**Kick-off: clip-top glass jar for dry food**

Supermarkets and discount homeware chains want a small clip-top glass jar for sweets, rice, pasta and spices, sold empty. Buyers want to see the food, keep it dry and never hunt for the lid. We plan 500,000 a year. This is a cheap product, and cost decides between designs that work.

**Targets**
- Holds at least 350 ml of dry food with the lid shut. The mouth is at least 60 mm clear, for a spoon or fingers.
- Closed, it fits a carton cell 105 mm wide, 115 mm deep and 110 mm high. Empty mass is at most 400 g.
- Closes with one thumb, with no more than 25 N. The clip must not come free below a 3 N pull, even on a loosely made jar.
- The lid stays attached, opens at least 120 degrees and stays open by itself. The empty jar must not tip over when the lid is open.
- Keeps out kitchen damp. It is not for pressure, vacuum or hot filling.
- Lasts 4,000 openings, about two a day for five years.
- Goes through a household dishwasher. The seal comes off for cleaning and goes back without tools.
- Carries at least 200 x 40 mm of shop print, readable from outside, which the buyer removes without soaking or scraping.

Everything that touches food must meet the food-contact rules. There is no standard neck or closure to match, so the jar and its closure can be drawn together.

We are an ordinary housewares manufacturer: presswork, tube and wire working, plastics and rubber moulding, painting, and hand and semi-automatic assembly. The usual suppliers are within reach for glass, ceramics, wood, castings, plating, fasteners, print and packaging.

The designer's answer:

**What the jar has to survive**

The hard load is the clip's own pull, applied 4,000 times and held for months between. The seal needs a steady squeeze all round, although pressed glass is never quite flat. I allow 0.3 mm on the rim and 0.4 mm of scatter either way at front and rear. The thumb may give 25 N, yet a 3 N pull must not open the clip.

**A belly, because a straight jar is too small**

A straight jar with a 70 mm bore, stretched to the 110 mm height limit, holds only about 340 ml up to the lid's lower edge. So the body swells to 95 mm under a 70 mm mouth. From the floor to the lid's lower edge is 77.5 mm at a mean radius of 41.2 mm: π × 41.2² × 77.5 = 413 ml.

Jar and lid are soda-lime glass, bought from a glassworks. The jar is press-and-blown. That asks for even walls (2.6 mm in the body), a rounded heel and neck beads that leave split mould rings. It stands on a knurled ring reaching 36 mm from the axis.

A polypropylene lid would be lighter. But the clip and hinge pull only at front and rear, so the lid must bridge between them without bending. Glass is some 45 times stiffer, so a plain plastic plate would need about 14 mm to match the lid's 3.8 mm. Ribs would save plastic but trap food, and the part would creep under constant load. The glass lid is pressed, with draft on its hollow spigot and its mould seam up on the crown, off the gasket seat.

**A toggle for one thumb**

I want about 55 N at the front of the lid. A hook pulled straight over the lid would ask the thumb for all of it. A lever with a catch loop multiplies the thumb and locks past dead centre.

The crank is 11.4 mm and the tip lies 37.6 mm from the pivot. Scatter of 0.4 mm moves the pull by about 12 N, or 30 N per millimetre, and passing dead centre draws the tongue 0.58 mm beyond its rest: 55 + 0.58 × 30 = 72 N. I design for 75 N. Even if all 75 N acted on the full crank, the thumb would need 75 × 11.4 / 37.6 = 23 N. The real figure should be near 5 N, because the crank is almost in line when the pull peaks.

Shut, the loop pulls on a line 2.8 mm inside the pivot and holds the lever against the belly. Freeing it takes 55 × 2.8 / 37 = 4.2 N. On a loosely made jar, where scatter drops the pull to 43 N, it still takes 43 × 2.8 / 37 = 3.3 N; with the line 2.5 mm inside, that jar would free at 2.9 N. At 3 mm it would hold a little better, but the pull at dead centre would reach the full 75 N. This rest is 24 degrees past dead centre. Stopping at 8 degrees would leave an arm of about 1 mm and free below 2 N, so I accept the longer snap. The tip bends outward and leaves 4.8 mm behind it for a fingertip.

**Holding wire to glass without a joint**

A screwed band round the neck adds parts and tightening time. A welded ring burns off its zinc. Instead, one neck wire springs into a groove under a bead, carries the lever's eyes at the front and ends in two hinge pins at the rear. A small oval link ties its ends, so the ring cannot open and climb over the bead. A second wire lies in the lid's groove, with a tongue for the catch loop and two legs down to the hinge.

All five wire pieces are 2 mm hard-drawn galvanised steel, formed from coil on our own wire machines with no plating afterwards. Each tongue leg carries 37.5 N at the peak, 8.9 mm from where it leaves the ring: 37.5 × 8.9 / 0.785 = 425 MPa. With twist in the rings I estimate 470 MPa at the worst bend. A tightly made jar, at 72 + 12 = 84 N, raises that to about 530 MPa.

The wires are also the springs that absorb the glass tolerance. I estimate 1.4 mm of give at the front at 55 N. Wire of 2.5 mm would give under 0.6 mm, so the same scatter would swing the pull much more. At 1.5 mm the peak stress would pass 1,100 MPa, and this wire yields at about 800 MPa. The lid wire is formed short by the give, and both rings are formed tighter than their grooves so that they grip.

**A lid that swings out of its own mouth**

The hinge sits 10.5 mm below the rim and close behind the glass. As the lid lifts, the rear edge of the spigot travels about 2 mm rearward before it clears the rim. The spigot therefore tapers to 32 mm radius in the 35 mm bore. It centres the lid only loosely.

The lid opens 210 degrees and rests on the jar's shoulder. The worst moment for tipping comes on the way, when its mass is level with the hinge, 98 mm behind the axis. Lid, gasket and wire give 96 g × 62 mm = 6,000 g mm about the standing ring, against 220 × 36 = 7,900 from the jar.

**Sealing on a ridge**

A plain flat ring would need, by my estimate, over twice the force for the same squeeze. I use a silicone gasket with a narrow ridge that meets the crowned rim. Front and hinge together press with about 98 N, or 0.4 N per millimetre of rim. The gasket is 3 mm thick over the ridge and is squeezed about 0.5 mm. It is compression moulded and parted at its outer edge, so no flash crosses the seal. It stretches over a small bead on the spigot, so fingers can remove it.

**Print that leaves no glue**

A glued label has to be soaked off. A printed card band, 230 x 50 mm, stands curled inside the jar and is simply pulled out. It is cut on a steel-rule die.

**Order of assembly**

1. Spring the neck wire into the jar's groove.
2. Spring the lever into its eyes, one pin at a time.
3. Hook in the catch loop and squeeze its open leg shut.
4. Drop in the label.
5. Spring the lid into its wire and stretch on the gasket.
6. Set the lid on and let the hinge pins spring into its eyes.
7. Push the link up as an open staple and fold it shut with the lid open.

**Check against the brief**

- Capacity: met, about 410 ml against 350. Mouth: met, 70 mm against 60.
- Closed size: met, 95 x 104 x 99 mm over lever tip and hinge eyes, in a cell of 105 x 115 x 110.
- Mass: met. Glass is 220 + 84 = 304 g, and the rest brings it to about 330 g, of 400 allowed.
- Closing force: met, below 23 N at the 75 N design pull and by estimate near 5 N. A tightly made jar pulls 84 N at dead centre, but there the crank has no arm; 24 degrees earlier the thumb needs 67 × 2.8 / 37 = 5 N. That pull is to be tested.
- Release force: 4.2 N as drawn and 3.3 N on a loosely made jar, both before friction. The second is not yet shown to keep above 3 N: it would fail if the spring rate were 39 N/mm, not my estimated 30. The rate must be measured before release and, if too high, the lid wire made softer.
- Lid attached, opening and staying open: met, 210 degrees against 120. Standing when empty: met by the sum above; a flung lid is to be tested.
- Damp seal: to be tested. I expect 15% squeeze at the rear, and glass scatter can take it lower.
- 4,000 openings: to be tested. Zinc will wear at the pivots.
- Dishwasher: not yet met. Glass and silicone suit it, but the zinc will dull and then dissolve in alkaline detergent, and the cut wire ends are bare, so I expect rust. Stainless wire would resist better and cost more; the five wires should change to it, with springs and cost reworked.
- Removable seal: met, it stretches only 4% over its bead. Print: met, 230 x 50 mm against 200 x 40, read through the glass and lifted out dry.
- Food contact: glass and silicone are the only lasting contacts; certificates are to be obtained, also for the card and its ink, which touch the inside.
- Cost: not costed. Glass prices, wire forming and assembly time at 500,000 a year are still to be worked out.

One habit the buyer will notice: unlatched, the lid rests on the rear of its gasket about 6.5 degrees ajar. That is the price of squeezing the seal at the hinge, and the loop still reaches the tongue.

design.py (build123d, millimetres) builds the pieces and their assembly, and ends with product, the parts list, where each made piece names the folder of its shop programs. Its other words: bodies: what moves as one, the first standing still; joins: how the copies of a body hold; joints: a tree, each at 0 in the pose drawn; after: joints that move first; holds_by: the pair that keeps a setting, or hand, or load; flexible: thin and springy; stops: copies that meet at the end of a range; order: each copy with the way it comes from, and how far; show: about six seconds of the product at work; set: formed after fitting; slack: loose by nature, but captive; bends: pressed aside as the other moves; yearly: how many are made in a year; spec: the ratings, loads, sizes and flows of such a product.

FILE: design.py
"""Clip-top glass jar, 350 ml: a glass lid on a wire hinge, drawn onto its gasket by a wire toggle."""

from math import acos, atan2, degrees, hypot, radians, sqrt, tan

from build123d import *


# Jar
RIM_Z = 85.5
COLLAR_R, COLLAR_TOP, COLLAR_FOOT = 41.4, 84.3, 79.7
BEAD_R, BEAD_TOP, BEAD_FOOT = 41.8, 79.3, 76.6
GROOVE_TOP, GROOVE_FOOT = 75.7, 74.3
LEDGE_R, LEDGE_Z, LEDGE_TOP = 42, 70.4, 73
NECK_R, EDGE_R, LIP_R = 39, 0.5, 1
BELLY = [(NECK_R, LEDGE_Z), (39.5, 66), (42.2, 58), (44.8, 48.5), (46.6, 38), (47.5, 22), (45.8, 11.5), (41.4, 4)]
FOOT_R, HEEL_R = 38.5, 4
SEAM_R = 0.2  # the mould seams round the heel and round the lid's crown
KNURLS, KNURL_R, KNURL_LENGTH, KNURL_WIDTH, KNURL_HEIGHT = 96, 34.5, 3, 1, 0.4
MOUTH_R, WALL, FLOOR_Z, FLOOR_R = 35, 2.6, 4.5, 37.3
STAND_R, PUSH_UP_R, PUSH_UP = 31, 25, 1.5

# Lid, from the underside of its flange
SEAT_Z = 88
FLANGE_R, FLANGE_EDGE, FLANGE_ROOT = 40, 2.7, 3.5
CROWN_R, CROWN_HEIGHT, CROWN_EDGE_R, LID_HEIGHT = 37.5, 4.6, 2.4, 10.8
SPIGOT_R, SPIGOT_DEPTH, NOSE_R = 33, 6, 32
KEEPER_R, KEEPER_DEPTH = 33.9, 3  # a bead that keeps the gasket on the spigot
HOLLOW_R, HOLLOW_TOP_R = 29.5, 28.5
RECESS_R, RECESS_FLOOR_R, RECESS_DEPTH, LID_THICKNESS = 29, 27, 1.2, 3.8

# Gasket, translucent, 30 Shore A, as moulded: it stretches onto the spigot, and 100 N press the rim about 0.5 into it
GASKET_R, GASKET_TOP_R, GASKET_EDGE = 40.2, 39.4, 1.7
GASKET_THICKNESS, GASKET_WEB, GASKET_STRETCH = 3, 1.9, 0.5
RIDGE_R, RIDGE_TIP, RIDGE_ROOT = 37.8, 0.3, 1.6  # the ridge that seals on the rim

WIRE = 2
BEND_R = 2.2  # on the centre line: an eye is 0.4 larger than its pin
BEARING = WIRE + 0.02  # between the centres of two wires that bear on each other
EYE_SHIFT = BEND_R - BEARING  # a loaded pin lies off the centre of its eye
RING_SPRING = 3  # degrees: each half ring is formed tighter than its groove, and grips the glass like a circlip

# Neck wire and hinge
NECK_RING_R, NECK_RING_Z = 40.6, 75
EYE_X, EYE_SPREAD = 8, 0.8
BRIDGE_X, BRIDGE_DROP, BRIDGE_R = 2.2, 1, 14  # the bridge arches from eye to eye
BRIDGE_Y, PIVOT_Y = -41.7, -46.8
HINGE_Y, HINGE_PIN_END = 47.4, 2.5  # close to the glass, which keeps the hinge stiff
HOOK_ROOT_X, HOOK_X = 8.6, 10.2  # the hooks splay, so that the link seats behind their elbows
LINK_Y, LINK_GAP = LEDGE_R + BEARING / 2, 0.2

# Lever
LEVER_X, CRANK, COIL_R, COIL_STEP = 10.7, 11, 3.1, 2
TIP_Z, TIP_R, PIN_END = 38, 2.9, 3
KICK_X, KICK_Z, KICK_R = 3.7, 43, 4  # the arms rest on the belly at this bend
CRANK_Y, KICK_Y = -44, -46.4
KICK = 6  # the tip stands out from the bend, so that a finger gets under it

# Catch loop
LOOP_X, LOOP_TOP_X, LOOP_HEIGHT, KNEE_Z, KNEE_R = 13.2, 8.9, 28.2, 9, 10
STUB_END, STUB_RISE = 3.5, 10  # the ends rise by so many degrees

# Lid wire
LID_RING_R, LID_RING_Z = 35.7, 92.4
TONGUE_X, TONGUE_RISE, TONGUE_BEND_R = 7, 0.5, 3.5
KNEE_Y, TONGUE_TIP_Y = -37.6, -49.5  # the tongue leaves the ring's plane at its knees
SHOULDER_Y, SHOULDER_DROP = 40, 0.8  # the rear arms lie on the lid's flange, which keeps them stiff
ELBOW_Y, ELBOW_DROP = HINGE_Y - BEND_R, 4
EYE_WRAP, EYE_TAIL, EYE_TWIST = 225, 1.5, 18  # each hinge eye twists, so that its end passes beside the leg
# The lid wire is drawn as clamped, with 55 N on the tongue (72 at dead centre) and 43 on the hinge.
# Unloaded, its bends stand so many degrees further: the saddle 1.5 higher, the eyes 1.1 higher and 1.3 further back.
TONGUE_SPRING, ARM_SPRING, ELBOW_SPRING = -14, -12, 9  # this takes up the give of all the wires

# Label, a loose band of card
LABEL_R, LABEL_HEIGHT, LABEL_GAP = 37, 50, 4  # the gap in degrees
LABEL_THICKNESS = 0.3

# The toggle: the lever turns at PIVOT, and the loop pulls from CRANK_PIN to CATCH, on a line 2.8 nearer the glass
PIVOT = Vector(0, PIVOT_Y, NECK_RING_Z + EYE_SHIFT)
CRANK_PIN = Vector(0, CRANK_Y, PIVOT.Z - CRANK)
CATCH = CRANK_PIN + (0, 0, LOOP_HEIGHT)
HINGE = Vector(0, HINGE_Y, NECK_RING_Z)
UP = Vector(0, 0, 1)


def tangent_point(point, centre, radius, axis):
    """Where a straight wire from point runs onto a circle, which it then follows right-handed about axis."""
    spoke = Vector(point) - centre
    return spoke.normalized().rotate(Axis((0, 0, 0), axis), degrees(acos(radius / spoke.length))) * radius + centre


def half_ring(radius, front_x, rear_x):
    """The corners at which a wire leaves its ring, and the ends of the arc between them."""
    reach = hypot(radius, BEND_R)
    front = Vector(front_x, -sqrt(reach**2 - front_x**2))
    rear = Vector(rear_x, sqrt(reach**2 - rear_x**2))
    return front, tangent_point(front, Vector(), radius, UP), tangent_point(rear, Vector(), radius, -UP), rear


def round_wire(path):
    with BuildPart() as wire:
        with BuildSketch(Plane(path @ 0, z_dir=path % 0)):
            Circle(WIRE / 2)
        sweep(path=path)
    return wire.part


def make_jar():
    groove_r = NECK_RING_R - BEARING / 2
    inside = [(MOUTH_R, LEDGE_TOP), *[(r - WALL, z) for r, z in BELLY[1:-1]], (FLOOR_R, FLOOR_Z)]
    with BuildPart() as jar:
        with BuildSketch(Plane.XZ) as section:
            with BuildLine():
                Spline(BELLY)
                FilletPolyline(BELLY[-1], (FOOT_R, KNURL_HEIGHT), (STAND_R, KNURL_HEIGHT), (PUSH_UP_R, PUSH_UP), (0, PUSH_UP), radius=HEEL_R)
                Polyline((0, PUSH_UP), (0, FLOOR_Z), inside[-1])
                Spline(inside, tangents=[(0, -1), (-1, -0.5)])
                Line(inside[0], (MOUTH_R, COLLAR_TOP))
                ThreePointArc((MOUTH_R, COLLAR_TOP), ((MOUTH_R + COLLAR_R) / 2, RIM_Z), (COLLAR_R, COLLAR_TOP))
                FilletPolyline(
                    (COLLAR_R, COLLAR_TOP), (COLLAR_R, COLLAR_FOOT), (BEAD_R, BEAD_TOP), (BEAD_R, BEAD_FOOT),
                    (groove_r, GROOVE_TOP), (groove_r, GROOVE_FOOT), (LEDGE_R, LEDGE_TOP), (LEDGE_R, LEDGE_Z), BELLY[0],
                    radius=EDGE_R,
                )
            make_face()
            fillet([v for v in section.vertices() if abs(v.Y - COLLAR_TOP) < 0.01], LIP_R)
            with Locations(BELLY[-1]):
                Circle(SEAM_R)
        revolve(axis=Axis.Z)
        with BuildSketch():  # knurled standing ring
            with PolarLocations(KNURL_R, KNURLS):
                SlotOverall(KNURL_LENGTH, KNURL_WIDTH)
        extrude(amount=2 * KNURL_HEIGHT)
    return jar.part


def make_lid():
    groove_r = LID_RING_R - BEARING / 2
    crown_z, recess_z = LID_HEIGHT - CROWN_HEIGHT, LID_HEIGHT - RECESS_DEPTH
    roof_z = recess_z - LID_THICKNESS
    corners = [  # radius, height, rounding
        (RECESS_FLOOR_R, recess_z, 2), (RECESS_R, LID_HEIGHT, 2),
        (CROWN_R, LID_HEIGHT, CROWN_EDGE_R), (CROWN_R, crown_z, 2),
        (groove_r, crown_z, 0.6), (groove_r, FLANGE_ROOT, 0.8),
        (FLANGE_R, FLANGE_EDGE, 1.7), (FLANGE_R, 0, 0.9),
        (SPIGOT_R, 0, 0.2), (SPIGOT_R, -GASKET_WEB, 0.5), (KEEPER_R, -KEEPER_DEPTH, 0.8), (NOSE_R, -SPIGOT_DEPTH, 1),
        (HOLLOW_R, -SPIGOT_DEPTH, 1), (HOLLOW_TOP_R, roof_z, 3),
    ]
    with BuildPart() as lid:
        with BuildSketch(Plane.XZ):
            with BuildLine():
                FilletPolyline((0, recess_z), *[c[:2] for c in corners], (0, roof_z), radius=[c[2] for c in corners])
                Line((0, roof_z), (0, recess_z))
            make_face()
            with Locations((CROWN_R, LID_HEIGHT - CROWN_EDGE_R)):
                Circle(SEAM_R)
        revolve(axis=Axis.Z)
    return lid.part


def make_gasket():
    bore_r = SPIGOT_R - GASKET_STRETCH
    with BuildPart() as gasket:
        with BuildSketch(Plane.XZ):
            Polygon(
                (bore_r, 0), (bore_r, -GASKET_WEB), (RIDGE_R - RIDGE_ROOT / 2, -GASKET_WEB),
                (RIDGE_R - RIDGE_TIP / 2, -GASKET_THICKNESS), (RIDGE_R + RIDGE_TIP / 2, -GASKET_THICKNESS),
                (RIDGE_R + RIDGE_ROOT / 2, -GASKET_WEB), (GASKET_R, -GASKET_EDGE), (GASKET_TOP_R, 0),
                align=None,
            )
        revolve(axis=Axis.Z)
    return gasket.part


def neck_wire_path():
    front, ring_start, ring_end, rear = half_ring(NECK_RING_R, EYE_X + EYE_SPREAD, HOOK_ROOT_X)
    nose, bridge = Vector(EYE_X, PIVOT_Y - BEND_R), Vector(EYE_X - EYE_SPREAD, BRIDGE_Y)
    upper, lower = (front - nose).normalized(), (bridge - nose).normalized()  # the two halves of an eye pass each other
    eye_top = tangent_point(front, nose + upper * BEND_R, BEND_R, upper.cross(UP))
    bridge -= UP * BRIDGE_DROP
    eye_foot = tangent_point(bridge, nose + lower * BEND_R, BEND_R, UP.cross(lower))
    with BuildLine() as path:
        FilletPolyline((0, -NECK_RING_R), (BRIDGE_X, -NECK_RING_R), bridge, eye_foot, radius=[BRIDGE_R, BEND_R])
        TangentArc(eye_foot, nose, tangent=eye_foot - bridge)
        TangentArc(nose, eye_top, tangent=UP)
        FilletPolyline(eye_top, front, ring_start, radius=BEND_R)
        ThreePointArc(ring_start, (NECK_RING_R, 0), ring_end)
        FilletPolyline(ring_end, rear, (HOOK_X, HINGE_Y), (HINGE_PIN_END, HINGE_Y), radius=BEND_R)  # hook and hinge pin
        mirror(about=Plane.YZ)
    return path.wire()


def link_path(wrap=180):
    """The closed oval or, with less wrap, the staple that it is folded from."""
    root = half_ring(NECK_RING_R, EYE_X, HOOK_ROOT_X)[-1]
    x = root.X + (HOOK_X - root.X) * (LINK_Y - root.Y) / (HINGE_Y - root.Y) - EYE_SHIFT
    with BuildLine() as path:
        Line((0, -BEND_R), (x, -BEND_R))
        end = CenterArc((x, 0), BEND_R, -90, wrap)
        PolarLine(end @ 1, x - LINK_GAP / 2 + BEND_R * radians(180 - wrap), wrap)
        mirror(about=Plane.YZ)
    return Plane.XZ * path.wire()


def lid_wire_path():
    front, ring_start, ring_end, rear = half_ring(LID_RING_R, TONGUE_X, TONGUE_X)
    saddle = CATCH + (TONGUE_X, 0, EYE_SHIFT - LID_RING_Z)
    eye = HINGE + (TONGUE_X, 0, EYE_SHIFT - LID_RING_Z)
    tip, elbow = Vector(TONGUE_X, TONGUE_TIP_Y, TONGUE_RISE), Vector(TONGUE_X, ELBOW_Y, -ELBOW_DROP)
    knee, shoulder = Vector(TONGUE_X, KNEE_Y), Vector(TONGUE_X, SHOULDER_Y, -SHOULDER_DROP)
    saddle_front, saddle_rear = tangent_point(tip, saddle, BEND_R, (1, 0, 0)), tangent_point(knee, saddle, BEND_R, (-1, 0, 0))
    eye_start, eye_foot = eye - (0, BEND_R), eye - UP * BEND_R
    eye_end = eye_foot + (UP * BEND_R + Vector(0, -BEND_R).rotate(Axis.X, EYE_WRAP)).rotate(Axis.Y, -EYE_TWIST)
    with BuildLine() as path:
        FilletPolyline((0, tip.Y, tip.Z), tip, saddle_front, radius=TONGUE_BEND_R)  # the raised tip keeps the loop in the saddle
        ThreePointArc(saddle_front, saddle - (0, 0, BEND_R), saddle_rear)
        FilletPolyline(saddle_rear, knee, front, ring_start, radius=BEND_R)
        ThreePointArc(ring_start, (LID_RING_R, 0), ring_end)
        FilletPolyline(ring_end, rear, shoulder, elbow, eye_start, radius=BEND_R)  # hinge leg
        TangentArc(eye_start, eye_foot, tangent=-UP)  # hinge eye
        curl = TangentArc(eye_foot, eye_end, tangent=(0, 1, 0))
        Line(eye_end, eye_end + (curl % 1) * EYE_TAIL)
        mirror(about=Plane.YZ)
    return path.wire()


def lever_path():
    shoulder = Vector(LEVER_X, 0)
    coil_top = CRANK_PIN - PIVOT + (LEVER_X - COIL_STEP, 0, BEARING)
    coil_foot = coil_top + (COIL_STEP, 0, -sqrt((2 * COIL_R) ** 2 - COIL_STEP**2))
    coil_start = tangent_point(shoulder, coil_foot + UP * COIL_R, COIL_R, (1, 0, 0))
    kick = Vector(KICK_X, KICK_Y, KICK_Z) - PIVOT
    tip = Vector(0, KICK_Y - KICK, TIP_Z) - PIVOT
    inward = Vector(0, KICK, KICK_Z - TIP_Z).normalized()
    arm_foot = tangent_point(kick, tip + inward * TIP_R, TIP_R, inward.cross(Vector(1, 0, 0)))
    down = Vector(kick.X - coil_top.X, 0, kick.Z - coil_top.Z).normalized()
    coil_end = tangent_point(kick, coil_top + down * COIL_R, COIL_R, Vector(0, 1, 0).cross(down))
    with BuildLine() as path:
        FilletPolyline((PIN_END, 0), shoulder, coil_start, radius=BEND_R)
        TangentArc(coil_start, coil_foot, tangent=coil_start - shoulder)
        TangentArc(coil_foot, coil_top, tangent=(0, 1, 0))
        TangentArc(coil_top, coil_end, tangent=(0, -1, 0))
        FilletPolyline(coil_end, kick, arm_foot, radius=KICK_R)
        TangentArc(arm_foot, tip, tangent=arm_foot - kick)
        mirror(about=Plane.YZ)
    return path.wire()


def loop_path(splay=0):
    """The closed loop or, with splay, its blank with one leg open by so many degrees."""
    seat_x, slope = LEVER_X - COIL_STEP, tan(radians(STUB_RISE))
    leg = [*(Vector(x, (seat_x - x) * slope) for x in (STUB_END, LOOP_X)), Vector(LOOP_X, KNEE_Z), Vector(LOOP_TOP_X, LOOP_HEIGHT)]
    left, right = [(-p.X, p.Y) for p in leg], [leg[-1] + (p - leg[-1]).rotate(Axis.Z, splay) for p in reversed(leg)]
    with BuildLine() as path:
        FilletPolyline(*left, *right, radius=[BEND_R, KNEE_R, BEND_R] * 2)
    return Plane.XZ * path.wire()


def make_neck_wire():
    return round_wire(neck_wire_path())


def make_hinge_link():
    return round_wire(link_path())


def make_lid_wire():
    return round_wire(lid_wire_path())


def make_lever():
    return round_wire(lever_path())


def make_catch_loop():
    return round_wire(loop_path())


def make_label():
    with BuildPart() as label:
        with BuildSketch(Plane.XZ.rotated((0, 0, 90 + LABEL_GAP / 2))):
            with Locations((LABEL_R, 0)):
                Rectangle(LABEL_THICKNESS, LABEL_HEIGHT, align=(Align.MAX, Align.MIN))
        revolve(axis=Axis.Z, revolution_arc=360 - LABEL_GAP)
    return label.part


if __name__ == "__main__":
    assembly = Compound(children=[
        Pos(0, 0, 0) * make_jar(),  # Jar-1
        Pos(0, 0, FLOOR_Z) * make_label(),  # Label-1
        Pos(0, 0, NECK_RING_Z) * make_neck_wire(),  # Neck wire-1
        Pos(0, LINK_Y, NECK_RING_Z) * make_hinge_link(),  # Hinge link-1
        Pos(0, 0, SEAT_Z) * make_lid(),  # Lid-1
        Pos(0, 0, SEAT_Z) * make_gasket(),  # Gasket-1
        Pos(0, 0, LID_RING_Z) * make_lid_wire(),  # Lid wire-1
        Pos(PIVOT) * make_lever(),  # Lever-1
        Pos(CRANK_PIN) * make_catch_loop(),  # Catch loop-1
    ])


def hooked(lever, lid):
    """The joints' angles, with the loop's bar over the saddle of the tongue."""
    pin = PIVOT + (CRANK_PIN - PIVOT).rotate(Axis.X, -lever)
    way = HINGE + (CATCH - HINGE).rotate(Axis.X, -lid) - pin
    return {"lever": lever, "lid": lid, "loop": round(lever - degrees(atan2(way.Y, way.Z)), 1)}


LEVER_FREE, LEVER_UP, LOOP_OFF, LID_AJAR, LID_OPEN = 60, 140, 155, 6.5, 130
LEVER_SWING, LID_SWING = 208.5, 210  # until each lies on the glass
STEEL = {"material": "spring steel", "finish": "bright galvanised steel"}
product = {
    "name": "Clip-top glass jar, 350 ml",
    "yearly": 500000,
    "pieces": {
        "Jar": {"bought": "soda-lime glass jar 350 ml with bail neck", "material": "glass", "finish": "clear", "grams": 220},
        "Lid": {"bought": "pressed soda-lime glass lid 80 mm", "material": "glass", "finish": "clear", "grams": 84},
        "Gasket": {"folder": "gasket", "material": "silicone", "finish": "white silicone"},
        "Neck wire": {"folder": "neck_wire", **STEEL},  # it springs open over the bead, and gives 0.4 under the clamp
        "Hinge link": {"folder": "hinge_link", **STEEL, "set": True},
        "Lid wire": {"folder": "lid_wire", **STEEL, "flexible": True},
        "Lever": {"folder": "lever", **STEEL, "flexible": True},
        "Catch loop": {"folder": "catch_loop", **STEEL, "set": True},
        "Label": {"folder": "label", "material": "card", "finish": "white card", "flexible": True},
    },
    "bodies": {
        "jar": ["Jar-1", "Label-1", "Neck wire-1", "Hinge link-1"],
        "lid": ["Lid-1", "Gasket-1", "Lid wire-1"],
        "lever": ["Lever-1"],
        "loop": ["Catch loop-1"],
    },
    "joins": [
        ["Neck wire-1", "Jar-1", "snap"],  # it grips the floor of its groove, and the link keeps it from opening
        ["Lid wire-1", "Lid-1", "snap"],  # sprung over the crown; the hooks keep it from spreading
        ["Gasket-1", "Lid-1", "snap"],  # stretched over the keeper bead
        ["Label-1", "Jar-1", "rests"],
        ["Hinge link-1", "Neck wire-1", "crimp"],  # folded shut on both hooks, behind their elbows
    ],
    "joints": [
        # The lever is lifted first; only the end of its swing needs the lid open. Clamped, the loop pulls it onto the belly
        {"name": "lever", "type": "hinge", "on": "jar", "moves": "lever", "at": PIVOT, "axis": [-1, 0, 0],
         "range": [0, LEVER_SWING], "after": {"loop": LOOP_OFF, "lid": LID_OPEN}, "holds_by": "hand"},
        # The loop goes slack with the lever at 127, and passes the tongue's tip from 133
        {"name": "loop", "type": "hinge", "on": "lever", "moves": "loop", "at": CRANK_PIN, "axis": [1, 0, 0], "slack": True},
        # Unlatched, the lid rests on the rear of its gasket at LID_AJAR, within the loop's reach; the lever draws it down to 0
        {"name": "lid", "type": "hinge", "on": "jar", "moves": "lid", "at": HINGE, "axis": [-1, 0, 0],
         "range": [0, LID_SWING], "after": {"lever": LEVER_UP, "loop": LOOP_OFF}, "holds_by": "hand"},
    ],
    "stops": [
        {"joint": "lever", "at": 0, "between": ["Lever-1", "Jar-1"]},
        {"joint": "lever", "at": LEVER_SWING, "between": ["Lever-1", "Jar-1"]},
        {"joint": "lid", "at": 0, "between": ["Gasket-1", "Jar-1"]},
        {"joint": "lid", "at": LID_SWING, "between": ["Lid-1", "Jar-1"]},
    ],
    "bends": [["Lid wire-1", "Catch loop-1"]],  # the tongue gives as the toggle passes dead centre
    "order": [
        {"put": ["Jar-1"]},
        {"put": ["Neck wire-1"], "from": [0, 0, 1], "travel": 20},
        {"put": ["Lever-1"], "from": [0, -1, 0], "travel": 20},  # sprung into the eyes, one pin at a time
        {"put": ["Catch loop-1"], "path": [[-8.5, 0, -1.5], [0, -20, 0]]},  # one end is hooked in, and the open leg is squeezed shut
        {"put": ["Label-1"], "from": [0, 0, 1], "travel": 90},
        {"group": "lid", "steps": [
            {"put": ["Lid wire-1"]},
            {"put": ["Lid-1"], "from": [0, 0, -1], "travel": 35},
            {"put": ["Gasket-1"], "from": [0, 0, -1], "travel": 15},
        ]},
        {"put": ["@lid"], "from": [0, 0, 1], "travel": 30},  # unlatched; the neck wire's ends are spread and spring into the eyes
        {"put": ["Hinge link-1"], "path": [[0, 0, -14], [0, 20, 0]]},  # pushed up as a staple, and folded shut with the lid open
    ],
    "show": [
        {"move": hooked(LEVER_FREE, 0), "seconds": 0.4},
        {"move": hooked(LEVER_UP, LID_AJAR), "seconds": 0.6},
        {"move": {"loop": LOOP_OFF}, "seconds": 0.3},
        {"move": {"lever": 0}, "seconds": 0.5},
        {"move": {"lid": LID_OPEN}, "seconds": 1.2},
        {"move": {"lid": LID_AJAR}, "seconds": 1.2},
        {"move": {"lever": LEVER_UP}, "seconds": 0.5},
        {"move": hooked(LEVER_UP, LID_AJAR), "seconds": 0.3},
        {"move": hooked(LEVER_FREE, 0), "seconds": 0.6},
        {"move": hooked(0, 0), "seconds": 0.4},
    ],
    "spec": {
        "size": [95, 105, 100],
        "grams": 330,
        "loads": [{"on": "Lid wire-1", "newtons": 75, "way": [0, 0, -1], "at": CATCH - UP * WIRE}],
    },
}
